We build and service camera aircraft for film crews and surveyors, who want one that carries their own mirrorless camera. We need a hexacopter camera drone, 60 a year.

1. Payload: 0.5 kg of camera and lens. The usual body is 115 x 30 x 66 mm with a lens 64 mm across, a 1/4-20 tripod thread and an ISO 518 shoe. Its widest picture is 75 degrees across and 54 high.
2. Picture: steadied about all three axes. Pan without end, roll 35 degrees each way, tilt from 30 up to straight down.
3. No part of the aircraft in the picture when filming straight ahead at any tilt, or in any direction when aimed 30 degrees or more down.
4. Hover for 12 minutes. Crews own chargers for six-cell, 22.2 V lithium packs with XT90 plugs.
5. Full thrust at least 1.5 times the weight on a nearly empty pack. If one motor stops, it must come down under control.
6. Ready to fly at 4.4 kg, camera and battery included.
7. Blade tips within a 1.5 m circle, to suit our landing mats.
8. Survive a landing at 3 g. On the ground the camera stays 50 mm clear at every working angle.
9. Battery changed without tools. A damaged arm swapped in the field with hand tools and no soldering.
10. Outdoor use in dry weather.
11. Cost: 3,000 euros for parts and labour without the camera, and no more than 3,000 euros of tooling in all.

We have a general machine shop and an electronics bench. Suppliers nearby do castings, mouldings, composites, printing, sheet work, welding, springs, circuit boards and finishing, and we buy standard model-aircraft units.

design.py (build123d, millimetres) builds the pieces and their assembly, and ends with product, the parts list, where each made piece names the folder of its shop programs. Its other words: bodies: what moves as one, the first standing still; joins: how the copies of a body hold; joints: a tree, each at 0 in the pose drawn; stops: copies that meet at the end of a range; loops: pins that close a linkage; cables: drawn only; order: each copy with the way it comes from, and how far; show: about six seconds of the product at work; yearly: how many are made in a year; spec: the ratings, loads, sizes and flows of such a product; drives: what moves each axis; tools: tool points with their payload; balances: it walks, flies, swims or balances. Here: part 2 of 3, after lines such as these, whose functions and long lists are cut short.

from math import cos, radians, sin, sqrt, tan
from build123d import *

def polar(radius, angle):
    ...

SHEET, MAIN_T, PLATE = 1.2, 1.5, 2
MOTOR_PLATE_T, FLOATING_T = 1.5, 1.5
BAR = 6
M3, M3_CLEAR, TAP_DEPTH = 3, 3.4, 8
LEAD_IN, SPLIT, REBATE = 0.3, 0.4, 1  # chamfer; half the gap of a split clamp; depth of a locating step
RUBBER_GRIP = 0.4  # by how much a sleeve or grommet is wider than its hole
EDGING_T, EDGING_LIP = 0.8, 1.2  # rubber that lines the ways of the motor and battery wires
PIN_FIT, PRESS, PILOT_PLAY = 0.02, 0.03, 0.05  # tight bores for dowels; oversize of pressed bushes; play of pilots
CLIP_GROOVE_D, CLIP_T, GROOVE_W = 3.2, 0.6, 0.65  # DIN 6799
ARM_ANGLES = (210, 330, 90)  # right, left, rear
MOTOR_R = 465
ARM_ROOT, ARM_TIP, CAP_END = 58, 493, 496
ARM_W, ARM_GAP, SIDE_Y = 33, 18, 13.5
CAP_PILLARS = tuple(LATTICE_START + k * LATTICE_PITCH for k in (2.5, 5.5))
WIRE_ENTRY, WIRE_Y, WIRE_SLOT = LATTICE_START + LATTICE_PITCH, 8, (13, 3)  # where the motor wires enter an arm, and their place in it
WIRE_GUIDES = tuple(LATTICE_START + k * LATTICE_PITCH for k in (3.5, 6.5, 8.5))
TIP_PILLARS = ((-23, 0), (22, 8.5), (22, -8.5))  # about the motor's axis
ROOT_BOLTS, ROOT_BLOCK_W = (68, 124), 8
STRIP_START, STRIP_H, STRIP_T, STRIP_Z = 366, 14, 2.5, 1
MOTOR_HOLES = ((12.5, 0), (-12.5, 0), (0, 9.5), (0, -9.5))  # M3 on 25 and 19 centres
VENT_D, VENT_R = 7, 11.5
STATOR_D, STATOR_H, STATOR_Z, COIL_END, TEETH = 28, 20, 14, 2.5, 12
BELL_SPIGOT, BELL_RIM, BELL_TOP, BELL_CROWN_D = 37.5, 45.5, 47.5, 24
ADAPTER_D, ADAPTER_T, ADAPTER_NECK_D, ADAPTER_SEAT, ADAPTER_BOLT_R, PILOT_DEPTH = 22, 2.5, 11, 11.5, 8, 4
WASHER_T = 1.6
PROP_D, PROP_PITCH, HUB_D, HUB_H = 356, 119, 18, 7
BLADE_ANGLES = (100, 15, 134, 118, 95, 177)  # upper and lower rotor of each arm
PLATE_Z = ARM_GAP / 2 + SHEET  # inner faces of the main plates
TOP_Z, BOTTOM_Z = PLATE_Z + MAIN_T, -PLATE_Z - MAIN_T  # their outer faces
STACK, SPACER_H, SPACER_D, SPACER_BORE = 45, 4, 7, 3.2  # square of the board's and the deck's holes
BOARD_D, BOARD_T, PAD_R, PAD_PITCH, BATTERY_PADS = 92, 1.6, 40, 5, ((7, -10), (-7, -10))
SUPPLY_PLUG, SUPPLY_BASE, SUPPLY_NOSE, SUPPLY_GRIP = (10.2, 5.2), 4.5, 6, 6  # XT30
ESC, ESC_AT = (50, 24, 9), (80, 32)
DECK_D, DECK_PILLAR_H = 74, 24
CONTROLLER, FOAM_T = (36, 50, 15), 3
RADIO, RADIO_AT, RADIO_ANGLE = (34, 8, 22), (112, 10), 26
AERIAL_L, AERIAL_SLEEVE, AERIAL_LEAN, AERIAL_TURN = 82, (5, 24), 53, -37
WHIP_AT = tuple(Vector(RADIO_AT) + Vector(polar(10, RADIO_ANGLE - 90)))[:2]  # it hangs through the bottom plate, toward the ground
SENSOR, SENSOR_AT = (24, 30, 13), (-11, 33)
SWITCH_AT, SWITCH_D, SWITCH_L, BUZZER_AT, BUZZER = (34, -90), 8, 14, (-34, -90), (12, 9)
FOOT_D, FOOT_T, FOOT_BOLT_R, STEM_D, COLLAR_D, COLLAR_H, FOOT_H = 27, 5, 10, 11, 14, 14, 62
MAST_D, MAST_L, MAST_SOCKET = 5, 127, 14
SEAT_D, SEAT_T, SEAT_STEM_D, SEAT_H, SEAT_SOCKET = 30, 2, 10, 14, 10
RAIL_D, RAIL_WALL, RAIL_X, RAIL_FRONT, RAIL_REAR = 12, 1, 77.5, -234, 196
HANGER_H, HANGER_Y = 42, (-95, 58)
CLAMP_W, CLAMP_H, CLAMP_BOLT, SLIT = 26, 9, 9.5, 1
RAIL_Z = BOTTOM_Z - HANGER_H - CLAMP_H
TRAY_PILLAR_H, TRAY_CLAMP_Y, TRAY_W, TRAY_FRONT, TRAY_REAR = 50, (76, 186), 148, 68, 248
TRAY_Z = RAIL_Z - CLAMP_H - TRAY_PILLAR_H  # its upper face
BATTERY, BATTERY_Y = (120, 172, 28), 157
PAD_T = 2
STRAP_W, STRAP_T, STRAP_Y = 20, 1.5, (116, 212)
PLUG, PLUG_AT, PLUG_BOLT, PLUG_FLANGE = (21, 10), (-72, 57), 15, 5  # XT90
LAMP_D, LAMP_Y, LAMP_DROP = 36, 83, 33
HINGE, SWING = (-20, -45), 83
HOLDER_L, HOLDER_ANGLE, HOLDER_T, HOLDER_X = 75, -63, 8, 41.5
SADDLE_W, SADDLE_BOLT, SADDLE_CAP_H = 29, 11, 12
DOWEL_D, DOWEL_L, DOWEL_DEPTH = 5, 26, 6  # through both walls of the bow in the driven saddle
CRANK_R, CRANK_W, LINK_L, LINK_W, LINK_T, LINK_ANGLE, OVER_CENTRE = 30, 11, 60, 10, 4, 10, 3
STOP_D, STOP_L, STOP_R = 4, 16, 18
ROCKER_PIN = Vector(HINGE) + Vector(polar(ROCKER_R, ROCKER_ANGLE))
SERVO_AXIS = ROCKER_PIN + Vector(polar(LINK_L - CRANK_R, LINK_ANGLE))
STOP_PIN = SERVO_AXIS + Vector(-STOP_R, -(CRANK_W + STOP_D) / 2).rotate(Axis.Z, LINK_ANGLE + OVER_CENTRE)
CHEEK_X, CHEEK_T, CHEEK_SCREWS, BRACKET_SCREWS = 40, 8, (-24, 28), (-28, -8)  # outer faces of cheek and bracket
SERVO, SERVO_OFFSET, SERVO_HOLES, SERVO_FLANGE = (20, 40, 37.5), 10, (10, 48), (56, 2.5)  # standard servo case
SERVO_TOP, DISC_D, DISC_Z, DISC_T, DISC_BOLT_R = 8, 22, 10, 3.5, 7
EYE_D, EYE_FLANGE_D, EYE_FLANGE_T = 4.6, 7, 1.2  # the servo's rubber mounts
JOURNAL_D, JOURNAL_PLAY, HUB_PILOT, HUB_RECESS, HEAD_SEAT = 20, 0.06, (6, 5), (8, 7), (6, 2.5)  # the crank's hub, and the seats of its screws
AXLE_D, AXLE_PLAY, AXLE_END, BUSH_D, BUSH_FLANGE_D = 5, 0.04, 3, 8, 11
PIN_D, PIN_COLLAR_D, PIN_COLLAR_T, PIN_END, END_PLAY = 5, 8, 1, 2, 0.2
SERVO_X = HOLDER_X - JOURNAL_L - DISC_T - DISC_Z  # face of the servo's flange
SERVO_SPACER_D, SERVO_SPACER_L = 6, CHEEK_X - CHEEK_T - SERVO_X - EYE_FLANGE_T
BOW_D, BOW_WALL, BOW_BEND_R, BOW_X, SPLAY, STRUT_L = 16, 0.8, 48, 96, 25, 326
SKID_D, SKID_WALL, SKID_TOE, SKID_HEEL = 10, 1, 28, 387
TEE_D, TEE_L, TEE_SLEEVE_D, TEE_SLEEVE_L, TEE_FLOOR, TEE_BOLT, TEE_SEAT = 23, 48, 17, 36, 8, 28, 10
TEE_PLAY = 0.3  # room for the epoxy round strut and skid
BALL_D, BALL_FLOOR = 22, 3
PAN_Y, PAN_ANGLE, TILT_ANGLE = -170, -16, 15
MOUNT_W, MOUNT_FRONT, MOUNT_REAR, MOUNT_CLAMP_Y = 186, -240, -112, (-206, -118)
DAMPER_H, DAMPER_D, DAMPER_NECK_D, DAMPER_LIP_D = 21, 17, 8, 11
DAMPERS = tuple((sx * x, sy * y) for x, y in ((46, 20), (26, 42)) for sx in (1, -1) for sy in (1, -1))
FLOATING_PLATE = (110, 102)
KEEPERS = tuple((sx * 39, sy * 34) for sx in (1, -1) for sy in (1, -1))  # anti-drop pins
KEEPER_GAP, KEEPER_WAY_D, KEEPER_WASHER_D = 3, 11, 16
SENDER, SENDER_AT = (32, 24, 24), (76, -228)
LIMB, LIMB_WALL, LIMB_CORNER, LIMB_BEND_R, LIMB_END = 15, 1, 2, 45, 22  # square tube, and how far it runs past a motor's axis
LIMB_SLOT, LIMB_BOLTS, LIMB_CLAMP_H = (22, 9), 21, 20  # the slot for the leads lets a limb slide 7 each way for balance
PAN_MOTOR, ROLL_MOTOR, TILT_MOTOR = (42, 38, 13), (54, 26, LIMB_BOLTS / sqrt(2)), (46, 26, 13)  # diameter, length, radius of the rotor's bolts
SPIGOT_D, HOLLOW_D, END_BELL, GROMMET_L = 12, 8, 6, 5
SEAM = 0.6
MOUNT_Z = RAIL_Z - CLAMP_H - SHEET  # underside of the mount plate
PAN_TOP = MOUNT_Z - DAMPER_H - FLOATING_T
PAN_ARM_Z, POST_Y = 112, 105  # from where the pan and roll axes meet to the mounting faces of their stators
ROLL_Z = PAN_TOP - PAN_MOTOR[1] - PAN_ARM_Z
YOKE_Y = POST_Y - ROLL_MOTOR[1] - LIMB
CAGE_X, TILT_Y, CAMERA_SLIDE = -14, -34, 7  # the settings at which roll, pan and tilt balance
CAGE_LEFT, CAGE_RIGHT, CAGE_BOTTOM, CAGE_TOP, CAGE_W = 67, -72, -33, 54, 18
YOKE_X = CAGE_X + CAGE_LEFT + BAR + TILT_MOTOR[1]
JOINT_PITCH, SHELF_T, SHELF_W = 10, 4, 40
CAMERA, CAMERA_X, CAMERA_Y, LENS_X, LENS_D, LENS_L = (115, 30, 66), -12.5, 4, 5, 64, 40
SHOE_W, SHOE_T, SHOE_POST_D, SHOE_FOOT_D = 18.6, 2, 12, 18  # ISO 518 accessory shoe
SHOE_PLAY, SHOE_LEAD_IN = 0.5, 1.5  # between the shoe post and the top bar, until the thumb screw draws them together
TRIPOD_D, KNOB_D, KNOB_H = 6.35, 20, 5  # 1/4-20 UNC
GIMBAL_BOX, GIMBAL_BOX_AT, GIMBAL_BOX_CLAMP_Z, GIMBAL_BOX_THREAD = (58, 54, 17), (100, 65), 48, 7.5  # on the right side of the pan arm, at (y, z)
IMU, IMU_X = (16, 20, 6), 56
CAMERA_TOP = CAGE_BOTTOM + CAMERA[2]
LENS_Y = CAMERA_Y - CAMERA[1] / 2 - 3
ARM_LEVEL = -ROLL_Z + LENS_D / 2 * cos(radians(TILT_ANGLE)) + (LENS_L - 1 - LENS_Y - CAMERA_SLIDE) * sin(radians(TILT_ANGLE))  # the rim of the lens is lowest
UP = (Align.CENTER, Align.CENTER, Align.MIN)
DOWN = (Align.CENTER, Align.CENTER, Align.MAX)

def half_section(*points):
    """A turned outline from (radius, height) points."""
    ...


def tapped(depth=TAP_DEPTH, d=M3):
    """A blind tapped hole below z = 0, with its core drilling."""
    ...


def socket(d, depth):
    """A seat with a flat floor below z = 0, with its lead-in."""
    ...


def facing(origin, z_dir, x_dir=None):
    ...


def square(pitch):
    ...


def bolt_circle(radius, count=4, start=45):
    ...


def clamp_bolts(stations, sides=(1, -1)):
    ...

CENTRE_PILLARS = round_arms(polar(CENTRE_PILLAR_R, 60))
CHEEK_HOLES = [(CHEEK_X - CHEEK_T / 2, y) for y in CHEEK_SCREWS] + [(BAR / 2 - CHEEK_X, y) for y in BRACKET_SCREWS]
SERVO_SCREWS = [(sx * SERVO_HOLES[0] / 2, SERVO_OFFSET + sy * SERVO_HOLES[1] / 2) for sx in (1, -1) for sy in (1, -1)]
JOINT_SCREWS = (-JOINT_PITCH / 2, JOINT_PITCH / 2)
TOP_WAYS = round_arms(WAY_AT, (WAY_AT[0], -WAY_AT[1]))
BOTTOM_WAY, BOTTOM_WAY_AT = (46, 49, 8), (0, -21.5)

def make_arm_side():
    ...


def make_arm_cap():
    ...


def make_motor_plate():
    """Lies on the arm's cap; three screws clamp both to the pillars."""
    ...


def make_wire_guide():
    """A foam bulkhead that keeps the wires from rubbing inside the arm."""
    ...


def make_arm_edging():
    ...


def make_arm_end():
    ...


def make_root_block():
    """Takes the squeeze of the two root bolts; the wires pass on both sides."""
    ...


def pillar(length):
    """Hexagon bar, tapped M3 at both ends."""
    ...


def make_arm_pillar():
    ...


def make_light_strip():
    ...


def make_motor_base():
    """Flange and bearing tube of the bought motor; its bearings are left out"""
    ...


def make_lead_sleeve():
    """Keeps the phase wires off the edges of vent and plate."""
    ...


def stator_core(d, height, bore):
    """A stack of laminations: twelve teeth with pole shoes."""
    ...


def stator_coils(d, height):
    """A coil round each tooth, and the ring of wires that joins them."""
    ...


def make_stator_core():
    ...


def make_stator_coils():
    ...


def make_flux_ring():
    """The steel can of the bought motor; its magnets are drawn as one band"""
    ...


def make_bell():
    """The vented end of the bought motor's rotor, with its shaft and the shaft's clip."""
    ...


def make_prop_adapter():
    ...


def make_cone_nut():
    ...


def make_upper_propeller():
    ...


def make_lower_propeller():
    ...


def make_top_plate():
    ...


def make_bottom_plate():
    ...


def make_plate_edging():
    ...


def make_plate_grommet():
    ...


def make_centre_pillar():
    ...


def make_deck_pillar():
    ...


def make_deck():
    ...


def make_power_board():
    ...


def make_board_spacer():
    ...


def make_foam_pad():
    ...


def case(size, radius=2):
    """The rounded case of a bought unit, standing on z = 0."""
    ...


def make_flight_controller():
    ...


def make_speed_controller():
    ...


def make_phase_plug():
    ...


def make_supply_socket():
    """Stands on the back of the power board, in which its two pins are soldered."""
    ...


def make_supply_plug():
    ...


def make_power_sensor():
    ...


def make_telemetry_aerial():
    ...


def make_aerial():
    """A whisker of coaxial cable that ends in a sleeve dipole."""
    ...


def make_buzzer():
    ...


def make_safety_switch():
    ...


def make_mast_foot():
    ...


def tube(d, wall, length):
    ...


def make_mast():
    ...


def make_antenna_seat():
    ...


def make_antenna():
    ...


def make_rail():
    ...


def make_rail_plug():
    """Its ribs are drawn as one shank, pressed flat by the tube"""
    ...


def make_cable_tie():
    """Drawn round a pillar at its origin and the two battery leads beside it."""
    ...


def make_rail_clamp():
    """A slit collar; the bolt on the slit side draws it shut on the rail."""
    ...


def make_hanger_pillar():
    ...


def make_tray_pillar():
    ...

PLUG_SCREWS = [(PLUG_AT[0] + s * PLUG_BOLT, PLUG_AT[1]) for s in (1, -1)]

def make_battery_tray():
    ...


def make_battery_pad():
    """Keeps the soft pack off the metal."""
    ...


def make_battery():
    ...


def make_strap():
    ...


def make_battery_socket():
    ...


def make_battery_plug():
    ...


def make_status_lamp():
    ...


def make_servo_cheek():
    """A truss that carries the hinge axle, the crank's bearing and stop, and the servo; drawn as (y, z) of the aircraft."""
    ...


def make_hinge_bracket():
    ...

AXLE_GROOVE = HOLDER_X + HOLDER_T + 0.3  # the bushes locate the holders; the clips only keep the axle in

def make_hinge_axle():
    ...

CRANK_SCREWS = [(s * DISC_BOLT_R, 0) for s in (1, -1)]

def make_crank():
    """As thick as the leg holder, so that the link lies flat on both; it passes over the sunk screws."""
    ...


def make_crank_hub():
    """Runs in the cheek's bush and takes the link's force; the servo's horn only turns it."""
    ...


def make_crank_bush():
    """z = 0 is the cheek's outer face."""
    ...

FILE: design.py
def make_link():
    with BuildPart() as link:
        with BuildSketch():
            with Locations((LINK_L / 2, 0)):
                SlotCenterToCenter(LINK_L, LINK_W)
            with Locations((0, 0), (LINK_L, 0)):
                Circle(PIN_D / 2, mode=Mode.SUBTRACT)
        extrude(amount=LINK_T)
    return link.part


PIN_GROOVE = PIN_COLLAR_T + LINK_T + END_PLAY
PIN_TOP, PIN_FOOT, PIN_R, PIN_SEAT_R = PIN_GROOVE + PIN_END, 0.5 - HOLDER_T, (PIN_D - AXLE_PLAY) / 2, (PIN_D + PRESS) / 2
PIN_NOSE = ((PIN_R - LEAD_IN, PIN_TOP), (PIN_R, PIN_TOP - LEAD_IN), (PIN_R, PIN_COLLAR_T), (PIN_COLLAR_D / 2, PIN_COLLAR_T))
PIN_SHANK = ((PIN_SEAT_R - LEAD_IN, PIN_FOOT), (PIN_SEAT_R, PIN_FOOT + LEAD_IN), (PIN_SEAT_R, 0), (PIN_COLLAR_D / 2, 0))


def make_link_pin():
    """Pressed into crank or leg holder up to its collar; a clip keeps the link on it."""
    with BuildPart() as pin:
        revolve(half_section((0, PIN_TOP), *PIN_NOSE, *PIN_SHANK[::-1], (0, PIN_FOOT)), Axis.Z)
        with BuildSketch(Plane.XY.offset(PIN_GROOVE)):
            Circle(PIN_D)
            Circle(CLIP_GROOVE_D / 2, mode=Mode.SUBTRACT)
        extrude(amount=GROOVE_W, mode=Mode.SUBTRACT)
    return pin.part


def make_servo_spacer():
    return tube(SERVO_SPACER_D, (SERVO_SPACER_D - SPACER_BORE) / 2, SERVO_SPACER_L)


def make_servo_grommet():
    """Lets the servo follow the crank's bearing, so that its shaft carries torque only; rubber and eyelet are drawn as one"""
    bore, neck, flange, lug = SPACER_BORE / 2, EYE_D / 2, EYE_FLANGE_D / 2, -SERVO_FLANGE[1]
    with BuildPart() as grommet:
        revolve(half_section((bore, EYE_FLANGE_T), (flange, EYE_FLANGE_T), (flange, 0), (neck, 0), (neck, lug), (flange, lug), (flange, lug - EYE_FLANGE_T), (bore, lug - EYE_FLANGE_T)), Axis.Z)
    return grommet.part


def make_servo_case():
    """The output axis is z; z = 0 is the face of the flange that looks toward the cheek."""
    with BuildPart() as servo:
        with BuildSketch(Plane.XY.offset(SERVO_TOP)):
            with Locations((0, SERVO_OFFSET)):
                RectangleRounded(*SERVO[:2], 2)
        extrude(amount=-SERVO[2])
        with BuildSketch():
            with Locations((0, SERVO_OFFSET)):
                RectangleRounded(SERVO[0] - 1, SERVO_FLANGE[0], 1.5)
            with Locations(*SERVO_SCREWS):
                Circle(EYE_D / 2, mode=Mode.SUBTRACT)
        extrude(amount=-SERVO_FLANGE[1])
        with Locations((0, 0, SERVO_TOP)):
            Cylinder(6.5, 1.5, align=UP)
        Cylinder(3, DISC_Z, align=UP, mode=Mode.SUBTRACT)
    return servo.part


def make_servo_output():
    with BuildPart() as output:
        revolve(half_section((0, 0.05), (2.95, 0.05), (2.95, DISC_Z), (DISC_D / 2, DISC_Z), (DISC_D / 2, DISC_Z + DISC_T), (0, DISC_Z + DISC_T)), Axis.Z)
        with Locations((DISC_BOLT_R, 0, DISC_Z), (-DISC_BOLT_R, 0, DISC_Z)):
            Cylinder(M3 / 2, DISC_T, align=UP, mode=Mode.SUBTRACT)
    return output.part


def along_strut(side, distance):
    return Vector(side * (BOW_X + distance * sin(radians(SPLAY))), distance * cos(radians(SPLAY)))


DOWEL_ANGLE = 180 + HOLDER_ANGLE + 90 - SWING  # from the plane of the bow toward the hinge


def make_leg_bow():
    """Both struts and the cross tube, bent from one length."""
    with BuildPart() as bow:
        with BuildLine() as path:
            FilletPolyline(along_strut(-1, STRUT_L - TEE_FLOOR), along_strut(-1, 0), along_strut(1, 0), along_strut(1, STRUT_L - TEE_FLOOR), radius=BOW_BEND_R)
        with BuildSketch(Plane(along_strut(-1, STRUT_L - TEE_FLOOR), z_dir=along_strut(-1, 0) - along_strut(-1, 1))):
            Circle(BOW_D / 2)
            Circle(BOW_D / 2 - BOW_WALL, mode=Mode.SUBTRACT)
        sweep(path=path.wire())
        with Locations(*[facing(along_strut(s, STRUT_L - TEE_BOLT), (cos(radians(SPLAY)), -s * sin(radians(SPLAY)), 0)) for s in (1, -1)]):
            Cylinder(M3_CLEAR / 2, BOW_D + 2, mode=Mode.SUBTRACT)
        with Locations(facing((HOLDER_X + HOLDER_T / 2, 0, 0), (0, *polar(1, DOWEL_ANGLE)))):
            Cylinder((DOWEL_D + PIN_FIT) / 2, BOW_D + 2, mode=Mode.SUBTRACT)
    return bow.part


def make_skid_tee():
    """A through bore, bonded on the skid (along z), and a closed socket, bonded on the strut (along x), which a screw crosses."""
    with BuildPart() as tee:
        with BuildSketch(Plane.YZ):
            RectangleRounded(TEE_SLEEVE_D - 0.4, TEE_SLEEVE_L - 1, 4)
        with BuildSketch(Plane.YZ.offset(TEE_FLOOR + 2)):
            RectangleRounded(TEE_D, TEE_D + 3, 9)
        with BuildSketch(Plane.YZ.offset(TEE_L)):
            RectangleRounded(TEE_D - 1, TEE_D - 1, 10.5)
        loft(ruled=True)
        Cylinder(TEE_SLEEVE_D / 2, TEE_SLEEVE_L)
        Hole((SKID_D + TEE_PLAY) / 2)
        with Locations(facing((TEE_L, 0, 0), (1, 0, 0))):
            add(socket(BOW_D + TEE_PLAY, TEE_L - TEE_FLOOR), mode=Mode.SUBTRACT)
        with Locations(facing((TEE_BOLT, TEE_SEAT, 0), (0, 1, 0))):
            Cylinder(3.2, 3, align=UP, mode=Mode.SUBTRACT)
            Cylinder(M3_CLEAR / 2, 2 * TEE_SEAT, align=DOWN, mode=Mode.SUBTRACT)
        with BuildSketch(Plane.XZ.offset(TEE_SEAT)):  # a pocket that keeps the nut from turning
            with Locations((TEE_BOLT, 0)):
                RegularPolygon(2.9, 6, major_radius=False)
        extrude(amount=4, mode=Mode.SUBTRACT)
    return tee.part


def make_skid():
    return tube(SKID_D, SKID_WALL, SKID_TOE + SKID_HEEL + 2 * BALL_FLOOR)


def make_ball_foot():
    with BuildPart() as ball:
        Sphere(BALL_D / 2)
        split(bisect_by=Plane.XY.offset(BALL_D / 2 - 2), keep=Keep.BOTTOM)
        with Locations((0, 0, BALL_D / 2 - 2)):
            add(socket(SKID_D - RUBBER_GRIP, BALL_D / 2 - 2 + BALL_FLOOR), mode=Mode.SUBTRACT)
    return ball.part


# ================================================================ gimbal
def make_mount_plate():
    with BuildPart() as plate:
        with BuildSketch():
            with Locations((0, (MOUNT_FRONT + MOUNT_REAR) / 2)):
                RectangleRounded(MOUNT_W, MOUNT_REAR - MOUNT_FRONT, 6)
            with Locations(*clamp_bolts(MOUNT_CLAMP_Y)):
                Circle(M3_CLEAR / 2, mode=Mode.SUBTRACT)
            with Locations((0, PAN_Y)):
                RectangleRounded(68, 62, 14, mode=Mode.SUBTRACT)
                with Locations(*DAMPERS):
                    Circle(DAMPER_NECK_D / 2, mode=Mode.SUBTRACT)
                with Locations(*KEEPERS):
                    Circle(KEEPER_WAY_D / 2, mode=Mode.SUBTRACT)
                with Locations((72, 8), (-72, 8)):
                    RectangleRounded(29, 72, 8, mode=Mode.SUBTRACT)
            with Locations((-14, MOUNT_FRONT + 11)):
                SlotOverall(132, 12, mode=Mode.SUBTRACT)
        extrude(amount=SHEET)
    return plate.part


def make_floating_plate():
    with BuildPart() as plate:
        with BuildSketch() as outline:
            Rectangle(*FLOATING_PLATE)
            chamfer(outline.vertices(), 23)
            fillet(outline.vertices(), 6)
            with Locations(*DAMPERS):
                Circle(DAMPER_NECK_D / 2, mode=Mode.SUBTRACT)
            with Locations(*bolt_circle(PAN_MOTOR[2]), *KEEPERS):
                Circle(M3_CLEAR / 2, mode=Mode.SUBTRACT)
            Circle(SPIGOT_D / 2 + 0.1, mode=Mode.SUBTRACT)
            with PolarLocations(36, 4):
                RectangleRounded(20, 24, 6, mode=Mode.SUBTRACT)
            with Locations(*square(50)):
                Circle(7, mode=Mode.SUBTRACT)
        extrude(amount=FLOATING_T)
    return plate.part


def make_damper():
    """A hollow silicone ball whose two necks button into the plates."""
    neck, lip, ball = DAMPER_NECK_D / 2, DAMPER_LIP_D / 2, DAMPER_D / 2
    with BuildPart() as damper:
        with BuildSketch(Plane.XZ):
            with BuildLine():
                Polyline((lip, 0), (neck, 0), (neck, -FLOATING_T), (lip, -FLOATING_T), (neck, -FLOATING_T - 2), (2.5, -FLOATING_T - 2), (2.5, 2))
                ThreePointArc((2.5, 2), (ball - 2, DAMPER_H / 2), (2.5, DAMPER_H - 2))
                Polyline((2.5, DAMPER_H - 2), (2.5, DAMPER_H + SHEET + 2), (neck, DAMPER_H + SHEET + 2), (lip, DAMPER_H + SHEET), (neck, DAMPER_H + SHEET), (neck, DAMPER_H), (lip, DAMPER_H))
                ThreePointArc((lip, DAMPER_H), (ball, DAMPER_H / 2), (lip, 0))
            make_face()
        revolve(axis=Axis.Z)
    return damper.part


KEEPER_H = DAMPER_H + SHEET + KEEPER_GAP


def make_keeper_pillar():
    """Stands on the floating plate and passes freely through the mount plate."""
    return pillar(KEEPER_H)


def make_keeper_washer():
    """Meets the mount plate before a damper can unbutton."""
    return washer(M3_CLEAR, KEEPER_WASHER_D, FLOATING_T)


def gimbal_stator(d, length):
    """Base and wound stator of a hollow-shaft gimbal motor; its mounting face is z = 0."""
    stack = length - 2 * (END_BELL + COIL_END + 0.5)
    with BuildPart() as stator:
        revolve(half_section((HOLLOW_D / 2, 0), (d / 2 - 2, 0), (d / 2, 2), (d / 2, END_BELL), (9, END_BELL), (9, length - END_BELL - 0.1),
                             (SPIGOT_D / 2 + 0.05, length - END_BELL - 0.1), (SPIGOT_D / 2 + 0.05, 2), (HOLLOW_D / 2, 2)), Axis.Z)
        with Locations((0, 0, END_BELL + COIL_END + 0.5)):
            add(stator_core(d - 6, stack, 16))
            add(stator_coils(d - 6, stack))
        with Locations(*square(LIMB_BOLTS)):
            Cylinder(M3 / 2, END_BELL - 0.5, align=UP, mode=Mode.SUBTRACT)
    return stator.part


def gimbal_rotor(d, length, bolt, pilot=True):
    """Its bell with the magnets and the hollow shaft, which may stand out as a pilot."""
    seam = length - END_BELL  # where the magnets' ring meets the end of the bell
    nose = ((SPIGOT_D / 2, length), (SPIGOT_D / 2, length + 1), (HOLLOW_D / 2, length + 1)) if pilot else ((HOLLOW_D / 2, length),)
    with BuildPart() as rotor:
        revolve(half_section((HOLLOW_D / 2, 2.1), (SPIGOT_D / 2, 2.1), (SPIGOT_D / 2, seam), (d / 2 - 2.5, seam), (d / 2 - 2.5, END_BELL + 0.8), (d / 2, END_BELL + 0.8),
                             (d / 2, seam - SEAM), (d / 2 - SEAM, seam), (d / 2, seam + SEAM), (d / 2, length - 2.5), (d / 2 - 2.5, length), *nose), Axis.Z)
        with Locations(*[(*p, length) for p in bolt_circle(bolt)]):
            Cylinder(M3 / 2, END_BELL - 0.5, align=DOWN, mode=Mode.SUBTRACT)
    return rotor.part


def make_grommet():
    """Lines the bore of the cage hub, where the leads come out of the hollow shaft."""
    r = (SPIGOT_D + 0.1 + RUBBER_GRIP) / 2
    with BuildPart() as grommet:
        revolve(half_section((HOLLOW_D / 2 + 1, 1), (r + 1, 1), (r + 1, 0), (r, 0), (r, 0.5 - GROMMET_L), (r - 0.5, -GROMMET_L), (HOLLOW_D / 2, -GROMMET_L), (HOLLOW_D / 2, 0)), Axis.Z)
    return grommet.part


PAN_ARM_LEGS = (POST_Y + LIMB / 2, PAN_ARM_Z - LIMB / 2)  # from the corner to the two motors' axes
YOKE_LEGS = (YOKE_X + LIMB / 2, YOKE_Y + LIMB / 2 - TILT_Y)


def limb(first, second):
    """Square tube, bent once at the origin; a motor's axis crosses each leg, along x and along y, in a slot for its leads."""
    with BuildPart() as arm:
        with BuildLine() as path:
            FilletPolyline((first + LIMB_END, 0), (0, 0), (0, second + LIMB_END), radius=LIMB_BEND_R)
        with BuildSketch(Plane.YZ.offset(first + LIMB_END)):
            RectangleRounded(LIMB, LIMB, LIMB_CORNER)
            RectangleRounded(LIMB - 2 * LIMB_WALL, LIMB - 2 * LIMB_WALL, LIMB_CORNER - LIMB_WALL, mode=Mode.SUBTRACT)
        sweep(path=path.wire())
        for plane in (Plane((first, 0, 0), x_dir=(1, 0, 0), z_dir=(0, 1, 0)), Plane((0, second, 0), x_dir=(0, 1, 0), z_dir=(1, 0, 0))):
            with BuildSketch(plane):
                SlotOverall(*LIMB_SLOT)
            extrude(amount=LIMB, both=True, mode=Mode.SUBTRACT)
    return arm.part


def make_pan_arm():
    return limb(*PAN_ARM_LEGS)


def make_yoke_arm():
    return limb(*YOKE_LEGS)


def make_limb_clamp():
    """A bridge that draws a limb against the face at y = 0; slackened, it lets the limb slide."""
    with BuildPart() as clamp:
        with BuildSketch() as outline:
            with Locations((0, SPLIT)):
                Rectangle(LIMB_BOLTS + BAR + 1, LIMB_CLAMP_H - SPLIT, align=(Align.CENTER, Align.MIN))
            fillet(outline.vertices(), 0.5)
            RectangleRounded(LIMB + 2 * PILOT_PLAY, 2 * LIMB, LIMB_CORNER, mode=Mode.SUBTRACT)
        extrude(amount=BAR)
        with Locations(*[facing((s * LIMB_BOLTS / 2, LIMB_CLAMP_H, BAR / 2), (0, 1, 0)) for s in (1, -1)]):
            Hole(M3_CLEAR / 2)
    return clamp.part


def make_slot_liner():
    """A length of soft sleeve that keeps the leads off the edges of a limb's slot."""
    with BuildPart() as liner:
        with BuildSketch():
            SlotOverall(*[v + RUBBER_GRIP for v in LIMB_SLOT])
            SlotOverall(*[v + RUBBER_GRIP - 2 * EDGING_T for v in LIMB_SLOT], mode=Mode.SUBTRACT)
        extrude(amount=LIMB)
    return liner.part


def make_limb_plug():
    """Its ribs are drawn as one shank, pressed flat by the tube"""
    bore = LIMB - 2 * LIMB_WALL + 2 * PRESS
    with BuildPart() as plug:
        with BuildSketch():
            RectangleRounded(LIMB, LIMB, LIMB_CORNER)
        extrude(amount=1.5)
        with BuildSketch():
            RectangleRounded(bore, bore, LIMB_CORNER - LIMB_WALL + PRESS)
            Rectangle(bore - 2.4, bore - 2.4, mode=Mode.SUBTRACT)
        extrude(amount=-6)
    return plug.part


def cage_post(motor):
    """An upright of the camera cage, along x; the tilt axis passes through its origin."""
    low = CAGE_BOTTOM - REBATE
    with BuildPart() as post:
        with BuildSketch() as outline:
            with Locations((low, 0)):
                Rectangle(CAGE_TOP - low, CAGE_W, align=(Align.MIN, Align.CENTER))
            if motor:
                Circle(motor[2] + 5)
                fillet(outline.vertices().filter_by(lambda v: low + 1 < v.X < CAGE_TOP - 1 and abs(v.Y) > 1), 6)
                Circle(SPIGOT_D / 2 + 0.05, mode=Mode.SUBTRACT)
                with Locations(*bolt_circle(motor[2])):
                    Circle(M3_CLEAR / 2, mode=Mode.SUBTRACT)
            with Locations((31 if motor else 10, 0)):
                SlotOverall(22 if motor else 64, CAGE_W - 8, mode=Mode.SUBTRACT)
        extrude(amount=BAR)
        with Locations(*[facing((x, y, BAR / 2), (s, 0, 0)) for x, s in ((low, -1), (CAGE_TOP, 1)) for y in JOINT_SCREWS]):
            add(tapped(), mode=Mode.SUBTRACT)
    return post.part


def make_cage_hub():
    return cage_post(TILT_MOTOR)


def make_cage_post():
    return cage_post(None)


CAGE_SCREWS = [(x, y) for x in (CAGE_LEFT + BAR / 2, CAGE_RIGHT - BAR / 2) for y in JOINT_SCREWS]


def make_camera_shelf():
    """The camera slides along the slot until it balances."""
    left, right = CAGE_LEFT + BAR, CAGE_RIGHT - BAR
    with BuildPart() as shelf:
        with BuildSketch() as outline:
            edge = ((right, CAGE_W / 2), (CAGE_RIGHT + 2, CAGE_W / 2), (CAGE_RIGHT + 30, SHELF_W / 2), (CAGE_LEFT - 30, SHELF_W / 2), (CAGE_LEFT - 2, CAGE_W / 2), (left, CAGE_W / 2))
            Polygon(*[(x, -y) for x, y in edge], *edge[::-1], align=None)
            fillet(outline.vertices().filter_by(lambda v: right < v.X < left), 5)
            with Locations((LENS_X, CAMERA_SLIDE / 2)):
                SlotOverall(26, 6.6, rotation=90, mode=Mode.SUBTRACT)
            with Locations((-31, 0)):
                RectangleRounded(46, 26, 6, mode=Mode.SUBTRACT)
            with Locations((31, 0)):
                RectangleRounded(26, 24, 6, mode=Mode.SUBTRACT)
            with Locations(*CAGE_SCREWS):
                Circle(M3_CLEAR / 2, mode=Mode.SUBTRACT)
        extrude(amount=SHELF_T)
        with Locations((CAGE_LEFT + BAR / 2, 0, SHELF_T), (CAGE_RIGHT - BAR / 2, 0, SHELF_T)):
            Box(BAR, SHELF_W, REBATE, align=DOWN, mode=Mode.SUBTRACT)
    return shelf.part


def make_cage_bar():
    with BuildPart() as bar:
        with BuildSketch():
            with Locations(((CAGE_LEFT + CAGE_RIGHT) / 2, 0)):
                RectangleRounded(CAGE_LEFT - CAGE_RIGHT + 2 * BAR + 3, CAGE_W + 1, 2)
            with Locations(*CAGE_SCREWS):
                Circle(M3_CLEAR / 2, mode=Mode.SUBTRACT)
            with Locations((LENS_X, CAMERA_SLIDE)):
                SlotOverall(24, 14, rotation=90)
                SlotOverall(16, 4.5, rotation=90, mode=Mode.SUBTRACT)
            with Locations((-36, 0), (38, 0)):
                SlotOverall(44, 9, mode=Mode.SUBTRACT)
        extrude(amount=PLATE)
    return bar.part


SHOE_POST_H, SHOE_THREAD = CAGE_TOP - CAMERA_TOP - SHOE_PLAY, 10
SHOE_OUTLINE = ((SHOE_POST_D / 2 - SHOE_LEAD_IN, SHOE_POST_H), (SHOE_POST_D / 2, SHOE_POST_H - SHOE_LEAD_IN), (SHOE_POST_D / 2, SHOE_T - 0.1), (SHOE_FOOT_D / 2, SHOE_T - 0.1), (SHOE_FOOT_D / 2, 0))


def make_shoe_post():
    """Its foot slides into the camera's accessory shoe and steadies the camera against the top bar."""
    with BuildPart() as post:
        revolve(half_section((0, SHOE_POST_H), *SHOE_OUTLINE, (0, 0)), Axis.Z)
        with Locations((0, 0, SHOE_POST_H)):
            add(tapped(SHOE_THREAD, 4), mode=Mode.SUBTRACT)
    return post.part


def thumb_screw(d, length, knob_d):
    with BuildPart() as screw:
        Cylinder(knob_d / 2, KNOB_H, align=UP)
        with PolarLocations(knob_d / 2 + 0.3, 12):
            Cylinder(1, KNOB_H, align=UP, mode=Mode.SUBTRACT)
        Cylinder(d / 2, length, align=DOWN)
    return screw.part


def bayonet():
    with BuildPart() as spigot:
        revolve(half_section((0, 0), (22, 0), (22, -3), (24, -3), (24, -5), (0, -5)), Axis.Z)
    return spigot.part


def make_camera():
    front = CAMERA_Y - CAMERA[1] / 2
    with BuildPart() as camera:
        with BuildSketch(Plane.XY.offset(CAGE_BOTTOM)):
            with Locations((CAMERA_X, CAMERA_Y)):
                RectangleRounded(*CAMERA[:2], 6)
        extrude(amount=CAMERA[2])
        chamfer(camera.edges().group_by(Axis.Z)[-1] + camera.edges().group_by(Axis.Z)[0], 1.5)
        with BuildSketch(Plane.XY.offset(CAGE_BOTTOM)):  # grip
            with Locations((CAMERA_X - CAMERA[0] / 2 + 15, front - 1)):
                RectangleRounded(28, 28, 11)
        extrude(amount=CAMERA[2] - 8)
        with Locations(facing((LENS_X - LENS_D / 2 - 4, front, -4), (0, -1, 0))):  # lens release
            Cylinder(3.5, 2, align=UP)
        with Locations(facing((LENS_X - LENS_D / 2 - 3, front, 20), (0, -1, 0))):  # focusing lamp
            Cylinder(2.5, 0.6, align=UP)
        with Locations((-55, front - 6, CAMERA_TOP - 8)):  # shutter button
            Cylinder(5, 3, align=UP)
        with Locations((-55, CAMERA_Y + 3, CAMERA_TOP), (-30, CAMERA_Y + 3, CAMERA_TOP)):  # dials
            Cylinder(9, 4, align=UP)
        with Locations((-4, CAMERA_Y + CAMERA[1] / 2, -5)):  # screen
            Box(76, 4, 46)
        with Locations(facing((LENS_X, front, 0), (0, -1, 0))):  # lens mount
            Cylinder(LENS_D / 2 - 2, 3, align=UP)
        with Locations(facing((LENS_X, LENS_Y, 0), (0, -1, 0))):
            add(bayonet(), mode=Mode.SUBTRACT)
        with Locations((LENS_X, 0, CAMERA_TOP)):
            Box(SHOE_W + 3, SHOE_W, SHOE_T + 1.2, align=UP)
            Box(SHOE_W, SHOE_W, SHOE_T, align=UP, mode=Mode.SUBTRACT)
            Box(SHOE_POST_D + 0.5, SHOE_W, SHOE_T + 1.2, align=UP, mode=Mode.SUBTRACT)
        with Locations((LENS_X, 0, CAGE_BOTTOM)):
            Cylinder(TRIPOD_D / 2, 7.5, align=UP, mode=Mode.SUBTRACT)
    return camera.part


def make_lens():
    r = LENS_D / 2
    with BuildPart() as lens:
        revolve(half_section((0, 0), (r - 1, 0), (r - 1, 8), (r, 9), (r, 22), (r - 1, 23), (r - 1, 27), (r, 28), (r, LENS_L - 1), (r - 1, LENS_L), (r - 5, LENS_L), (r - 7, LENS_L - 7), (0, LENS_L - 7)), Axis.Z)
        add(bayonet())
    return lens.part


def make_lens_glass():
    with BuildPart() as glass:
        with BuildSketch(Plane.XZ):
            with BuildLine():
                Polyline((0, 4.5), (0, 0), (LENS_D / 2 - 8, 0), (LENS_D / 2 - 8, 1))
                TangentArc((0, 4.5), (LENS_D / 2 - 8, 1), tangent=(1, 0))
            make_face()
        revolve(axis=Axis.Z)
    return glass.part


GIMBAL_BOX_SCREWS = [(POST_Y + (LIMB + s * LIMB_BOLTS) / 2 - GIMBAL_BOX_AT[0], GIMBAL_BOX_AT[1] - GIMBAL_BOX_CLAMP_Z) for s in (1, -1)]


def make_gimbal_controller():
    with BuildPart() as unit:
        add(case(GIMBAL_BOX, 3))
        with Locations(*GIMBAL_BOX_SCREWS):
            Cylinder(M3 / 2, GIMBAL_BOX_THREAD, align=UP, mode=Mode.SUBTRACT)
    return unit.part


# ================================================================ standard parts
def cap_screw(d, length):
    head = {2.5: 4.5, 3: 5.5}[d]
    with BuildPart() as screw:
        revolve(half_section((0, -length), (0.38 * d, -length), (d / 2, 0.12 * d - length), (d / 2, 0), (head / 2, 0), (head / 2, 0.9 * d), (head / 2 - 0.25, d), (0, d)), Axis.Z)
        with BuildSketch(Plane.XY.offset(d)):
            RegularPolygon((d - 0.5) / 2, 6, major_radius=False)
        extrude(amount=-0.55 * d, mode=Mode.SUBTRACT)
    return screw.part


def button_screw(length):
    with BuildPart() as screw:
        revolve(half_section((0, -length), (1.15, -length), (1.5, 0.35 - length), (1.5, 0), (2.85, 0), (2.85, 0.25), (2.3, 1.1), (1.3, 1.65), (0, 1.65)), Axis.Z)
        with BuildSketch(Plane.XY.offset(1.65)):
            RegularPolygon(1, 6, major_radius=False)
        extrude(amount=-1, mode=Mode.SUBTRACT)
    return screw.part


def grub_screw(length):
    with BuildPart() as screw:
        revolve(half_section((0, -length), (1.15, -length), (1.5, 0.35 - length), (1.5, 0), (0, 0)), Axis.Z)
        with BuildSketch():
            RegularPolygon(0.75, 6, major_radius=False)
        extrude(amount=-1.5, mode=Mode.SUBTRACT)
    return screw.part


def lock_nut():
    with BuildPart() as nut:
        with BuildSketch():
            RegularPolygon(2.75, 6, major_radius=False)
        extrude(amount=2.4)
        with Locations((0, 0, 2.4)):
            Cone(2.6, 2.2, 1.6, align=UP)
        Hole(M3 / 2)
    return nut.part


def panel_nut():
    with BuildPart() as nut:
        with BuildSketch():
            RegularPolygon(6.5, 6, major_radius=False)
        extrude(amount=4)
        Hole(SWITCH_D / 2)
    return nut.part


def washer(bore, d, thickness):
    return tube(d, (d - bore) / 2, thickness)


def dowel(d, length):
    with BuildPart() as pin:
        Cylinder(d / 2, length, align=UP)
        chamfer(pin.edges().filter_by(GeomType.CIRCLE), LEAD_IN)
    return pin.part


def e_clip():
    with BuildPart() as clip:
        with BuildSketch():
            Circle(3.5)
            Circle(CLIP_GROOVE_D / 2, mode=Mode.SUBTRACT)
            Rectangle(4, 2.7, align=(Align.MIN, Align.CENTER), mode=Mode.SUBTRACT)
        extrude(amount=CLIP_T)
    return clip.part


# ================================================================ where each copy stands
OVER = Rot(X=180)
CRAFT = Pos(0, 0, ARM_LEVEL)
ARMS = [CRAFT * Rot(Z=a) for a in ARM_ANGLES]
HALVES = [arm * flip for arm in ARMS for flip in (Rot(), OVER)]  # the upper and the lower side of each arm
MOTORS = [half * Pos(MOTOR_R, 0, PLATE_Z + MOTOR_PLATE_T) for half in HALVES]
ROTORS = [motor * Rot(Z=(-1) ** k * (BLADE_ANGLES[k] - ARM_ANGLES[k // 2])) for k, motor in enumerate(MOTORS)]
PROP_Z = BELL_TOP + ADAPTER_SEAT
ESCS = [arm * Pos(ESC_AT[0], s * ESC_AT[1], -PLATE_Z) for arm in ARMS for s in (1, -1)]
PHASE_SOCKETS = [esc * facing((ESC[0] / 2, 0, ESC[2] / 2), (1, 0, 0), (0, 1, 0)) for esc in ESCS]
SUPPLY_SOCKETS = [arm * Rot(Z=s * 30) * Pos(PAD_R, 0, PLATE_Z - SPACER_H) * Rot(Z=90) for arm in ARMS for s in (1, -1)]
BOARD = CRAFT * Pos(0, 0, PLATE_Z - SPACER_H) * Rot(Y=180)  # its parts hang downward
DECK_Z = TOP_Z + DECK_PILLAR_H
MAST_Z = DECK_Z + PLATE + FOOT_H - MAST_SOCKET
SEAT_Z = MAST_Z + MAST_L - SEAT_SOCKET
TIED_PILLAR = (CLAMP_BOLT - RAIL_X, HANGER_Y[1])
CLAMP_Y = sorted(HANGER_Y + TRAY_CLAMP_Y + MOUNT_CLAMP_Y)


def side_view(x):
    """A plane of the undercarriage's linkage: its x and y are the aircraft's y and z."""
    return CRAFT * Plane.YZ.offset(x).location


LINK_X = HOLDER_X + HOLDER_T
HOLDERS = [side_view(x) * Pos(*HINGE) * Rot(Z=HOLDER_ANGLE) for x in (HOLDER_X, -LINK_X)]
SERVO_PLACE = side_view(SERVO_X) * Pos(SERVO_AXIS)
CRANK = side_view(HOLDER_X) * Pos(SERVO_AXIS) * Rot(Z=LINK_ANGLE)
LINK_PINS = [side_view(LINK_X) * Pos(ROCKER_PIN), CRANK * Pos(CRANK_R, 0, HOLDER_T)]
BOW = CRAFT * Pos(0, *tuple(Vector(HINGE) + Vector(polar(HOLDER_L, HOLDER_ANGLE)))[:2]) * Rot(X=SWING - 90)
TEES = [BOW * facing(along_strut(s, STRUT_L), (0, 0, 1), along_strut(s, 0) - along_strut(s, 1)) for s in (1, -1)]

PAN = CRAFT * Pos(0, PAN_Y, ROLL_Z) * Rot(Z=PAN_ANGLE)  # where the pan and roll axes meet
TILT = PAN * Pos(CAGE_X, TILT_Y, 0) * Rot(X=TILT_ANGLE)
CAMERA_PLACE = TILT * Pos(0, CAMERA_SLIDE, 0)
PAN_DRIVE = PAN * Pos(0, 0, PAN_ARM_Z)
ROLL_DRIVE = PAN * facing((0, POST_Y, 0), (0, -1, 0), (0, 0, 1))
TILT_DRIVE = PAN * facing((YOKE_X, TILT_Y, 0), (-1, 0, 0), (0, 1, 0))
PAN_ROTOR = CRAFT * Pos(0, PAN_Y, ROLL_Z + PAN_ARM_Z)  # the bell is fixed to the floating plate, the stator turns with the arm
TILT_ROTOR = TILT * facing((YOKE_X - CAGE_X, 0, 0), (-1, 0, 0), (0, 1, 0))
LENS = CAMERA_PLACE * facing((LENS_X, LENS_Y, 0), (0, -1, 0))
FLOATING = CRAFT * Pos(0, PAN_Y, PAN_TOP)
LIMB_SEATS = [PAN * facing(*seat) for seat in (  # faces that a limb is clamped on: x runs toward the limb's end, z through the limb
    ((0, 0, PAN_ARM_Z), (0, 0, -1), (0, -1, 0)), ((0, POST_Y, 0), (0, 1, 0), (0, 0, -1)), ((0, YOKE_Y + LIMB, 0), (0, -1, 0), (-1, 0, 0)), ((YOKE_X, TILT_Y, 0), (1, 0, 0), (0, -1, 0)))]
CLAMP_SEATS = [seat * Pos(s * LIMB_BOLTS / 2, 0) for seat in LIMB_SEATS for s in (1, -1)] + [PAN * facing((-LIMB / 2, POST_Y + LIMB / 2, GIMBAL_BOX_CLAMP_Z), (1, 0, 0), (0, 0, 1))]


def at(frame, points, z, turn=Rot()):
    return [frame * Pos(*p, z) * turn for p in points]


def at_each(frames, points, z, turn=Rot()):
    return [place for frame in frames for place in at(frame, points, z, turn)]


AXIS = [(0, 0)]
ARM_PILLARS = [(r, 0) for r in CAP_PILLARS] + [(MOTOR_R + x, y) for x, y in TIP_PILLARS]
PLACES = {
    "Arm side": at_each(ARMS, [(0, s * SIDE_Y + SHEET / 2) for s in (1, -1)], 0, Rot(X=90)),
    "Arm cap": at_each(HALVES, AXIS, ARM_GAP / 2),
    "Motor plate": at_each(MOTORS, AXIS, -MOTOR_PLATE_T),
    "Arm end": [arm * Plane.YZ.offset(ARM_TIP - SHEET).location for arm in ARMS],
    "Arm pillar": at_each(ARMS, ARM_PILLARS, -ARM_GAP / 2, Rot(Z=30)),
    "Cap screw": at_each(HALVES, [(r, 0) for r in CAP_PILLARS], PLATE_Z),
    "Tip screw": at_each(MOTORS, TIP_PILLARS, 0),
    "Root block": at_each(ARMS, [(sum(ROOT_BOLTS) / 2, BAR / 2)], 0, Rot(X=90)),
    "Root bolt": at_each(ARMS, [(r, 0) for r in ROOT_BOLTS], TOP_Z),
    "Root nut": at_each(ARMS, [(r, 0) for r in ROOT_BOLTS], BOTTOM_Z, OVER),
    "Light strip": at_each(ARMS, AXIS, STRIP_Z),
    "Arm edging": at_each(ARMS, [(WIRE_ENTRY, s * SIDE_Y + SHEET / 2) for s in (1, -1)], 0, Rot(X=90)),
    "Wire guide": [arm * Plane.YZ.offset(r - FOAM_T / 2).location for arm in ARMS for r in WIRE_GUIDES],
    "Motor base": MOTORS,
    "Motor screw": at_each(MOTORS, MOTOR_HOLES, -MOTOR_PLATE_T, OVER),
    "Lead sleeve": at_each(MOTORS, [polar(VENT_R, 135)], -MOTOR_PLATE_T - 1),
    "Stator core": at_each(MOTORS, AXIS, STATOR_Z),
    "Stator coils": at_each(MOTORS, AXIS, STATOR_Z),
    "Flux ring": ROTORS,
    "Bell": ROTORS,
    "Prop adapter": at_each(ROTORS, AXIS, BELL_TOP),
    "Adapter screw": at_each(ROTORS, bolt_circle(ADAPTER_BOLT_R), BELL_TOP + ADAPTER_T),
    "Upper propeller": at_each(ROTORS[::2], AXIS, PROP_Z + HUB_H / 2),
    "Lower propeller": at_each(ROTORS[1::2], AXIS, PROP_Z + HUB_H / 2, OVER),
    "Prop washer": at_each(ROTORS, AXIS, PROP_Z + HUB_H),
    "Cone nut": at_each(ROTORS, AXIS, PROP_Z + HUB_H + WASHER_T),
    "Top plate": at(CRAFT, AXIS, PLATE_Z),
    "Bottom plate": at(CRAFT, AXIS, BOTTOM_Z),
    "Plate edging": at(CRAFT, [BOTTOM_WAY_AT], BOTTOM_Z),
    "Plate grommet": at(CRAFT, TOP_WAYS, PLATE_Z),

    "Centre pillar": at(CRAFT, CENTRE_PILLARS, -PLATE_Z),
    "Centre screw": at(CRAFT, CENTRE_PILLARS, TOP_Z) + at(CRAFT, CENTRE_PILLARS, BOTTOM_Z, OVER),
    "Power board": [BOARD],
    "Board spacer": at(CRAFT, square(STACK), PLATE_Z - SPACER_H),
    "Board screw": at(BOARD, square(STACK), BOARD_T),
    "Speed controller": ESCS,
    "Phase plug": PHASE_SOCKETS,
    "Supply socket": SUPPLY_SOCKETS,
    "Supply plug": at_each(SUPPLY_SOCKETS, AXIS, SUPPLY_BASE),
    "Foam pad": at(CRAFT, AXIS, TOP_Z),
    "Flight controller": at(CRAFT, AXIS, TOP_Z + FOAM_T),
    "Receiver": at(CRAFT, [(-RADIO_AT[0], RADIO_AT[1])], -PLATE_Z, Rot(Z=90 - RADIO_ANGLE)),
    "Aerial": at(CRAFT, [(-RADIO_AT[0], RADIO_AT[1])], RADIO[2] - PLATE_Z, Rot(Z=AERIAL_TURN)),
    "Telemetry radio": at(CRAFT, [RADIO_AT], -PLATE_Z, Rot(Z=90 + RADIO_ANGLE)),
    "Telemetry aerial": at(CRAFT, [WHIP_AT], -PLATE_Z, Rot(Z=90 + RADIO_ANGLE) * OVER),
    "Power sensor": at(CRAFT, [SENSOR_AT], BOTTOM_Z, OVER),
    "Sensor plug": [CRAFT * facing((SENSOR_AT[0], SENSOR_AT[1] - SENSOR[1] / 2 + 12, BOTTOM_Z - SENSOR[2] / 2), (0, 1, 0), (1, 0, 0))],
    "Safety switch": at(CRAFT, [SWITCH_AT], -PLATE_Z),
    "Switch nut": at(CRAFT, [SWITCH_AT], BOTTOM_Z, OVER),
    "Buzzer": at(CRAFT, [BUZZER_AT], -PLATE_Z),
    "Deck pillar": at(CRAFT, square(STACK), TOP_Z, Rot(Z=30)),
    "Deck": at(CRAFT, AXIS, DECK_Z),
    "Deck screw": at(CRAFT, square(STACK), DECK_Z + PLATE),
    "Mast foot": at(CRAFT, AXIS, DECK_Z + PLATE),
    "Foot screw": at(CRAFT, bolt_circle(FOOT_BOLT_R, 3, 90), DECK_Z, OVER),
    "Mast": at(CRAFT, AXIS, MAST_Z),
    "Mast grub screw": [CRAFT * facing((MAST_D / 2 + 4, 0, DECK_Z + PLATE + FOOT_H - COLLAR_H / 2), (1, 0, 0))],
    "Antenna seat": at(CRAFT, AXIS, SEAT_Z),
    "Antenna": at(CRAFT, AXIS, SEAT_Z + SEAT_H),
    "Rail": [CRAFT * facing((s * RAIL_X, RAIL_FRONT, RAIL_Z), (0, 1, 0)) for s in (1, -1)],
    "Rail plug": [CRAFT * facing((s * RAIL_X, y, RAIL_Z), (0, out, 0)) for s in (1, -1) for y, out in ((RAIL_FRONT, -1), (RAIL_REAR, 1))],
    "Rail clamp": [CRAFT * facing((s * RAIL_X, y + s * BAR / 2, RAIL_Z), (0, -s, 0), (s, 0, 0)) for y in CLAMP_Y for s in (1, -1)],
    "Hanger pillar": at(CRAFT, clamp_bolts(HANGER_Y), RAIL_Z + CLAMP_H),
    "Hanger screw": at(CRAFT, clamp_bolts(HANGER_Y), -PLATE_Z),
    "Hanger bolt": at(CRAFT, clamp_bolts(HANGER_Y), RAIL_Z - CLAMP_H, OVER),
    "Cable tie": at(CRAFT, [TIED_PILLAR], RAIL_Z + CLAMP_H + 2),
    "Tray bolt": at(CRAFT, clamp_bolts(TRAY_CLAMP_Y), RAIL_Z + CLAMP_H),
    "Tray nut": at(CRAFT, clamp_bolts(TRAY_CLAMP_Y, (1,)), RAIL_Z - CLAMP_H, OVER),
    "Tray pillar": at(CRAFT, clamp_bolts(TRAY_CLAMP_Y, (-1,)), TRAY_Z),
    "Tray screw": at(CRAFT, clamp_bolts(TRAY_CLAMP_Y, (-1,)), TRAY_Z - SHEET, OVER),
    "Battery tray": at(CRAFT, AXIS, TRAY_Z - SHEET),
    "Battery pad": at(CRAFT, [(0, BATTERY_Y)], TRAY_Z),
    "Battery": at(CRAFT, [(0, BATTERY_Y)], TRAY_Z + PAD_T),
    "Strap": at(CRAFT, [(0, y) for y in STRAP_Y], TRAY_Z),
    "Battery socket": at(CRAFT, [PLUG_AT], TRAY_Z),
    "Battery plug": at(CRAFT, [PLUG_AT], TRAY_Z),
    "Socket screw": at(CRAFT, PLUG_SCREWS, TRAY_Z - SHEET, OVER),
    "Status lamp": at(CRAFT, [(0, LAMP_Y)], TRAY_Z - SHEET),
    "Servo cheek": [side_view(CHEEK_X - CHEEK_T)],
    "Hinge bracket": [side_view(-CHEEK_X)],
    "Cheek screw": at(CRAFT, CHEEK_HOLES, -PLATE_Z),
    "Servo case": [SERVO_PLACE],
    "Servo output": [SERVO_PLACE * Rot(Z=LINK_ANGLE)],
    "Servo screw": at(SERVO_PLACE, SERVO_SCREWS, -SERVO_FLANGE[1] - EYE_FLANGE_T, OVER),
    "Servo grommet": at(SERVO_PLACE, SERVO_SCREWS, 0),
    "Servo spacer": at(SERVO_PLACE, SERVO_SCREWS, EYE_FLANGE_T),
    "Stop pin": [side_view(CHEEK_X - CHEEK_T) * Pos(STOP_PIN)],
    "Crank": [CRANK],
    "Crank hub": [CRANK],
    "Crank bush": [side_view(CHEEK_X) * Pos(SERVO_AXIS)],
    "Crank screw": at(CRANK, CRANK_SCREWS, HOLDER_T - HEAD_SEAT[1]),
    "Link": [LINK_PINS[0] * Pos(0, 0, PIN_COLLAR_T + END_PLAY / 2) * Rot(Z=LINK_ANGLE)],
    "Link pin": LINK_PINS,
    "Link clip": at_each(LINK_PINS, AXIS, PIN_GROOVE + 0.02),
    "Hinge axle": [side_view(0) * Pos(*HINGE)],
    "Axle clip": [side_view(0) * Pos(*HINGE) * flip * Pos(0, 0, AXLE_GROOVE + 0.02) for flip in (Rot(), OVER)],
    "Hinge bush": [side_view(0) * Pos(*HINGE) * flip * Pos(0, 0, HOLDER_X) for flip in (Rot(), OVER)],
    "Leg holder": HOLDERS,
    "Saddle dowel": [HOLDERS[0] * facing((HOLDER_L - BOW_D / 2 - DOWEL_DEPTH, 0, HOLDER_T / 2), (1, 0, 0))],
    "Saddle cap": at_each(HOLDERS, [(HOLDER_L, 0)], 0, Rot(Z=-90)),
    "Saddle screw": [holder * facing((HOLDER_L + SADDLE_CAP_H, s * SADDLE_BOLT, HOLDER_T / 2), (1, 0, 0)) for holder in HOLDERS for s in (1, -1)],
    "Leg bow": [BOW],
    "Skid tee": TEES,
    "Tee screw": [tee * facing((TEE_BOLT, TEE_SEAT, 0), (0, 1, 0)) for tee in TEES],
    "Tee nut": [tee * facing((TEE_BOLT, -TEE_SEAT, 0), (0, -1, 0), (1, 0, 0)) for tee in TEES],
    "Skid": at_each(TEES, AXIS, -SKID_TOE - BALL_FLOOR),
    "Ball foot": [tee * end for tee in TEES for end in (Pos(0, 0, -SKID_TOE), Pos(0, 0, SKID_HEEL) * OVER)],
    "Mount plate": at(CRAFT, AXIS, MOUNT_Z),
    "Mount bolt": at(CRAFT, clamp_bolts(MOUNT_CLAMP_Y), RAIL_Z + CLAMP_H),
    "Mount nut": at(CRAFT, clamp_bolts(MOUNT_CLAMP_Y), MOUNT_Z, OVER),
    "Video sender": at(CRAFT, [SENDER_AT], MOUNT_Z, OVER),
    "Damper": at(CRAFT * Pos(0, PAN_Y), DAMPERS, MOUNT_Z - DAMPER_H),
    "Floating plate": [FLOATING],
    "Keeper pillar": at(FLOATING, KEEPERS, FLOATING_T),
    "Keeper washer": at(FLOATING, KEEPERS, FLOATING_T + KEEPER_H),
    "Keeper screw": at(FLOATING, KEEPERS, 0, OVER) + at(FLOATING, KEEPERS, 2 * FLOATING_T + KEEPER_H),
    "Pan rotor": [PAN_ROTOR],
    "Pan rotor screw": at(PAN_ROTOR, bolt_circle(PAN_MOTOR[2]), PAN_MOTOR[1] + FLOATING_T),
    "Pan stator": [PAN_DRIVE],
    "Pan arm": [PAN * facing((0, *PAN_ARM_LEGS), (1, 0, 0), (0, -1, 0))],
    "Gimbal controller": [PAN * facing((-LIMB / 2, *GIMBAL_BOX_AT), (-1, 0, 0), (0, 1, 0))],
    "Roll stator": [ROLL_DRIVE],
    "Roll rotor": [ROLL_DRIVE],
    "Yoke arm": [PAN * facing((YOKE_LEGS[0], YOKE_Y + LIMB / 2, 0), (0, 0, 1), (-1, 0, 0))],
    "Limb clamp": [seat * Plane.YZ.offset(-BAR / 2).location for seat in CLAMP_SEATS],
    "Limb screw": at_each(CLAMP_SEATS, [(0, s * LIMB_BOLTS / 2) for s in (1, -1)], LIMB_CLAMP_H),
    "Slot liner": LIMB_SEATS,
    "Limb plug": [seat * facing((LIMB_END, 0, LIMB / 2), (1, 0, 0), (0, 1, 0)) for seat in LIMB_SEATS],
    "Tilt stator": [TILT_DRIVE],
    "Tilt rotor": [TILT_ROTOR],
    "Tilt rotor screw": at(TILT_ROTOR, bolt_circle(TILT_MOTOR[2]), TILT_MOTOR[1] + BAR),
    "Grommet": [TILT_ROTOR * Pos(0, 0, TILT_MOTOR[1] + BAR)],
    "Cage hub": [TILT * facing((CAGE_LEFT, 0, 0), (1, 0, 0), (0, 0, 1))],
    "Cage post": [TILT * facing((CAGE_RIGHT - BAR, 0, 0), (1, 0, 0), (0, 0, 1))],
    "Camera shelf": at(TILT, AXIS, CAGE_BOTTOM - SHELF_T),
    "Shelf screw": at(TILT, CAGE_SCREWS, CAGE_BOTTOM - SHELF_T, OVER),
    "Cage bar": at(TILT, AXIS, CAGE_TOP),
    "Bar screw": at(TILT, CAGE_SCREWS, CAGE_TOP + PLATE),
    "Gimbal sensor": at(TILT, [(IMU_X, 0)], CAGE_BOTTOM),
    "Camera": [CAMERA_PLACE],
    "Lens": [LENS],
    "Lens glass": [LENS * Pos(0, 0, LENS_L - 7)],
    "Camera screw": at(CAMERA_PLACE, [(LENS_X, 0)], CAGE_BOTTOM - SHELF_T, OVER),
    "Shoe post": at(CAMERA_PLACE, [(LENS_X, 0)], CAMERA_TOP),
    "Shoe screw": at(CAMERA_PLACE, [(LENS_X, 0)], CAGE_TOP + PLATE),
}


def placed(name, piece):
    return [place * piece for place in PLACES[name]]


if __name__ == "__main__":
    assembly = Compound(children=[
        *placed("Arm side", make_arm_side()),  # Arm side
        *placed("Arm cap", make_arm_cap()),  # Arm cap
        *placed("Motor plate", make_motor_plate()),  # Motor plate
        *placed("Arm end", make_arm_end()),  # Arm end
        *placed("Arm pillar", make_arm_pillar()),  # Arm pillar
        *placed("Cap screw", button_screw(6)),  # Cap screw
        *placed("Tip screw", button_screw(8)),  # Tip screw
        *placed("Root block", make_root_block()),  # Root block
        *placed("Root bolt", cap_screw(M3, 30)),  # Root bolt
        *placed("Root nut", lock_nut()),  # Root nut
        *placed("Light strip", make_light_strip()),  # Light strip
        *placed("Arm edging", make_arm_edging()),  # Arm edging
        *placed("Wire guide", make_wire_guide()),  # Wire guide
        *placed("Motor base", make_motor_base()),  # Motor base
        *placed("Motor screw", button_screw(6)),  # Motor screw
        *placed("Lead sleeve", make_lead_sleeve()),  # Lead sleeve
        *placed("Stator core", make_stator_core()),  # Stator core
        *placed("Stator coils", make_stator_coils()),  # Stator coils
        *placed("Flux ring", make_flux_ring()),  # Flux ring
        *placed("Bell", make_bell()),  # Bell
        *placed("Prop adapter", make_prop_adapter()),  # Prop adapter
        *placed("Adapter screw", cap_screw(2.5, 8)),  # Adapter screw
        *placed("Upper propeller", make_upper_propeller()),  # Upper propeller
        *placed("Lower propeller", make_lower_propeller()),  # Lower propeller
        *placed("Prop washer", washer(6.4, 12, WASHER_T)),  # Prop washer
        *placed("Cone nut", make_cone_nut()),  # Cone nut
        *placed("Top plate", make_top_plate()),  # Top plate
        *placed("Bottom plate", make_bottom_plate()),  # Bottom plate
        *placed("Plate edging", make_plate_edging()),  # Plate edging
        *placed("Plate grommet", make_plate_grommet()),  # Plate grommet
        *placed("Centre pillar", make_centre_pillar()),  # Centre pillar
        *placed("Centre screw", button_screw(6)),  # Centre screw
        *placed("Power board", make_power_board()),  # Power board
        *placed("Board spacer", make_board_spacer()),  # Board spacer
        *placed("Board screw", button_screw(14)),  # Board screw
        *placed("Speed controller", make_speed_controller()),  # Speed controller
        *placed("Phase plug", make_phase_plug()),  # Phase plug
        *placed("Supply socket", make_supply_socket()),  # Supply socket
        *placed("Supply plug", make_supply_plug()),  # Supply plug
        *placed("Foam pad", make_foam_pad()),  # Foam pad
        *placed("Flight controller", make_flight_controller()),  # Flight controller
        *placed("Receiver", case(RADIO)),  # Receiver
        *placed("Aerial", make_aerial()),  # Aerial
        *placed("Telemetry radio", case(RADIO)),  # Telemetry radio
        *placed("Telemetry aerial", make_telemetry_aerial()),  # Telemetry aerial
        *placed("Power sensor", make_power_sensor()),  # Power sensor
        *placed("Sensor plug", make_battery_plug()),  # Sensor plug
        *placed("Safety switch", make_safety_switch()),  # Safety switch
        *placed("Switch nut", panel_nut()),  # Switch nut
        *placed("Buzzer", make_buzzer()),  # Buzzer
        *placed("Deck pillar", make_deck_pillar()),  # Deck pillar
        *placed("Deck", make_deck()),  # Deck
        *placed("Deck screw", button_screw(8)),  # Deck screw
        *placed("Mast foot", make_mast_foot()),  # Mast foot
        *placed("Foot screw", button_screw(6)),  # Foot screw
        *placed("Mast", make_mast()),  # Mast
        *placed("Mast grub screw", grub_screw(4)),  # Mast grub screw
        *placed("Antenna seat", make_antenna_seat()),  # Antenna seat
        *placed("Antenna", make_antenna()),  # Antenna
        *placed("Rail", make_rail()),  # Rail
        *placed("Rail plug", make_rail_plug()),  # Rail plug
        *placed("Rail clamp", make_rail_clamp()),  # Rail clamp
        *placed("Hanger pillar", make_hanger_pillar()),  # Hanger pillar
        *placed("Hanger screw", button_screw(8)),  # Hanger screw
        *placed("Hanger bolt", cap_screw(M3, 25)),  # Hanger bolt
        *placed("Cable tie", make_cable_tie()),  # Cable tie
        *placed("Tray bolt", cap_screw(M3, 25)),  # Tray bolt
        *placed("Tray nut", lock_nut()),  # Tray nut
        *placed("Tray pillar", make_tray_pillar()),  # Tray pillar
        *placed("Tray screw", button_screw(8)),  # Tray screw
        *placed("Battery tray", make_battery_tray()),  # Battery tray
        *placed("Battery pad", make_battery_pad()),  # Battery pad
        *placed("Battery", make_battery()),  # Battery
        *placed("Strap", make_strap()),  # Strap
        *placed("Battery socket", make_battery_socket()),  # Battery socket
        *placed("Battery plug", make_battery_plug()),  # Battery plug
        *placed("Socket screw", button_screw(6)),  # Socket screw
        *placed("Status lamp", make_status_lamp()),  # Status lamp
        *placed("Servo cheek", make_servo_cheek()),  # Servo cheek
        *placed("Hinge bracket", make_hinge_bracket()),  # Hinge bracket
        *placed("Cheek screw", button_screw(8)),  # Cheek screw
        *placed("Servo case", make_servo_case()),  # Servo case
        *placed("Servo output", make_servo_output()),  # Servo output
        *placed("Servo screw", button_screw(25)),  # Servo screw
        *placed("Servo grommet", make_servo_grommet()),  # Servo grommet
        *placed("Servo spacer", make_servo_spacer()),  # Servo spacer
        *placed("Stop pin", dowel(STOP_D, STOP_L)),  # Stop pin
        *placed("Crank", make_crank()),  # Crank
        *placed("Crank hub", make_crank_hub()),  # Crank hub
        *placed("Crank bush", make_crank_bush()),  # Crank bush
        *placed("Crank screw", button_screw(20)),  # Crank screw
        *placed("Link", make_link()),  # Link
        *placed("Link pin", make_link_pin()),  # Link pin
        *placed("Link clip", e_clip()),  # Link clip
        *placed("Hinge axle", make_hinge_axle()),  # Hinge axle
        *placed("Axle clip", e_clip()),  # Axle clip
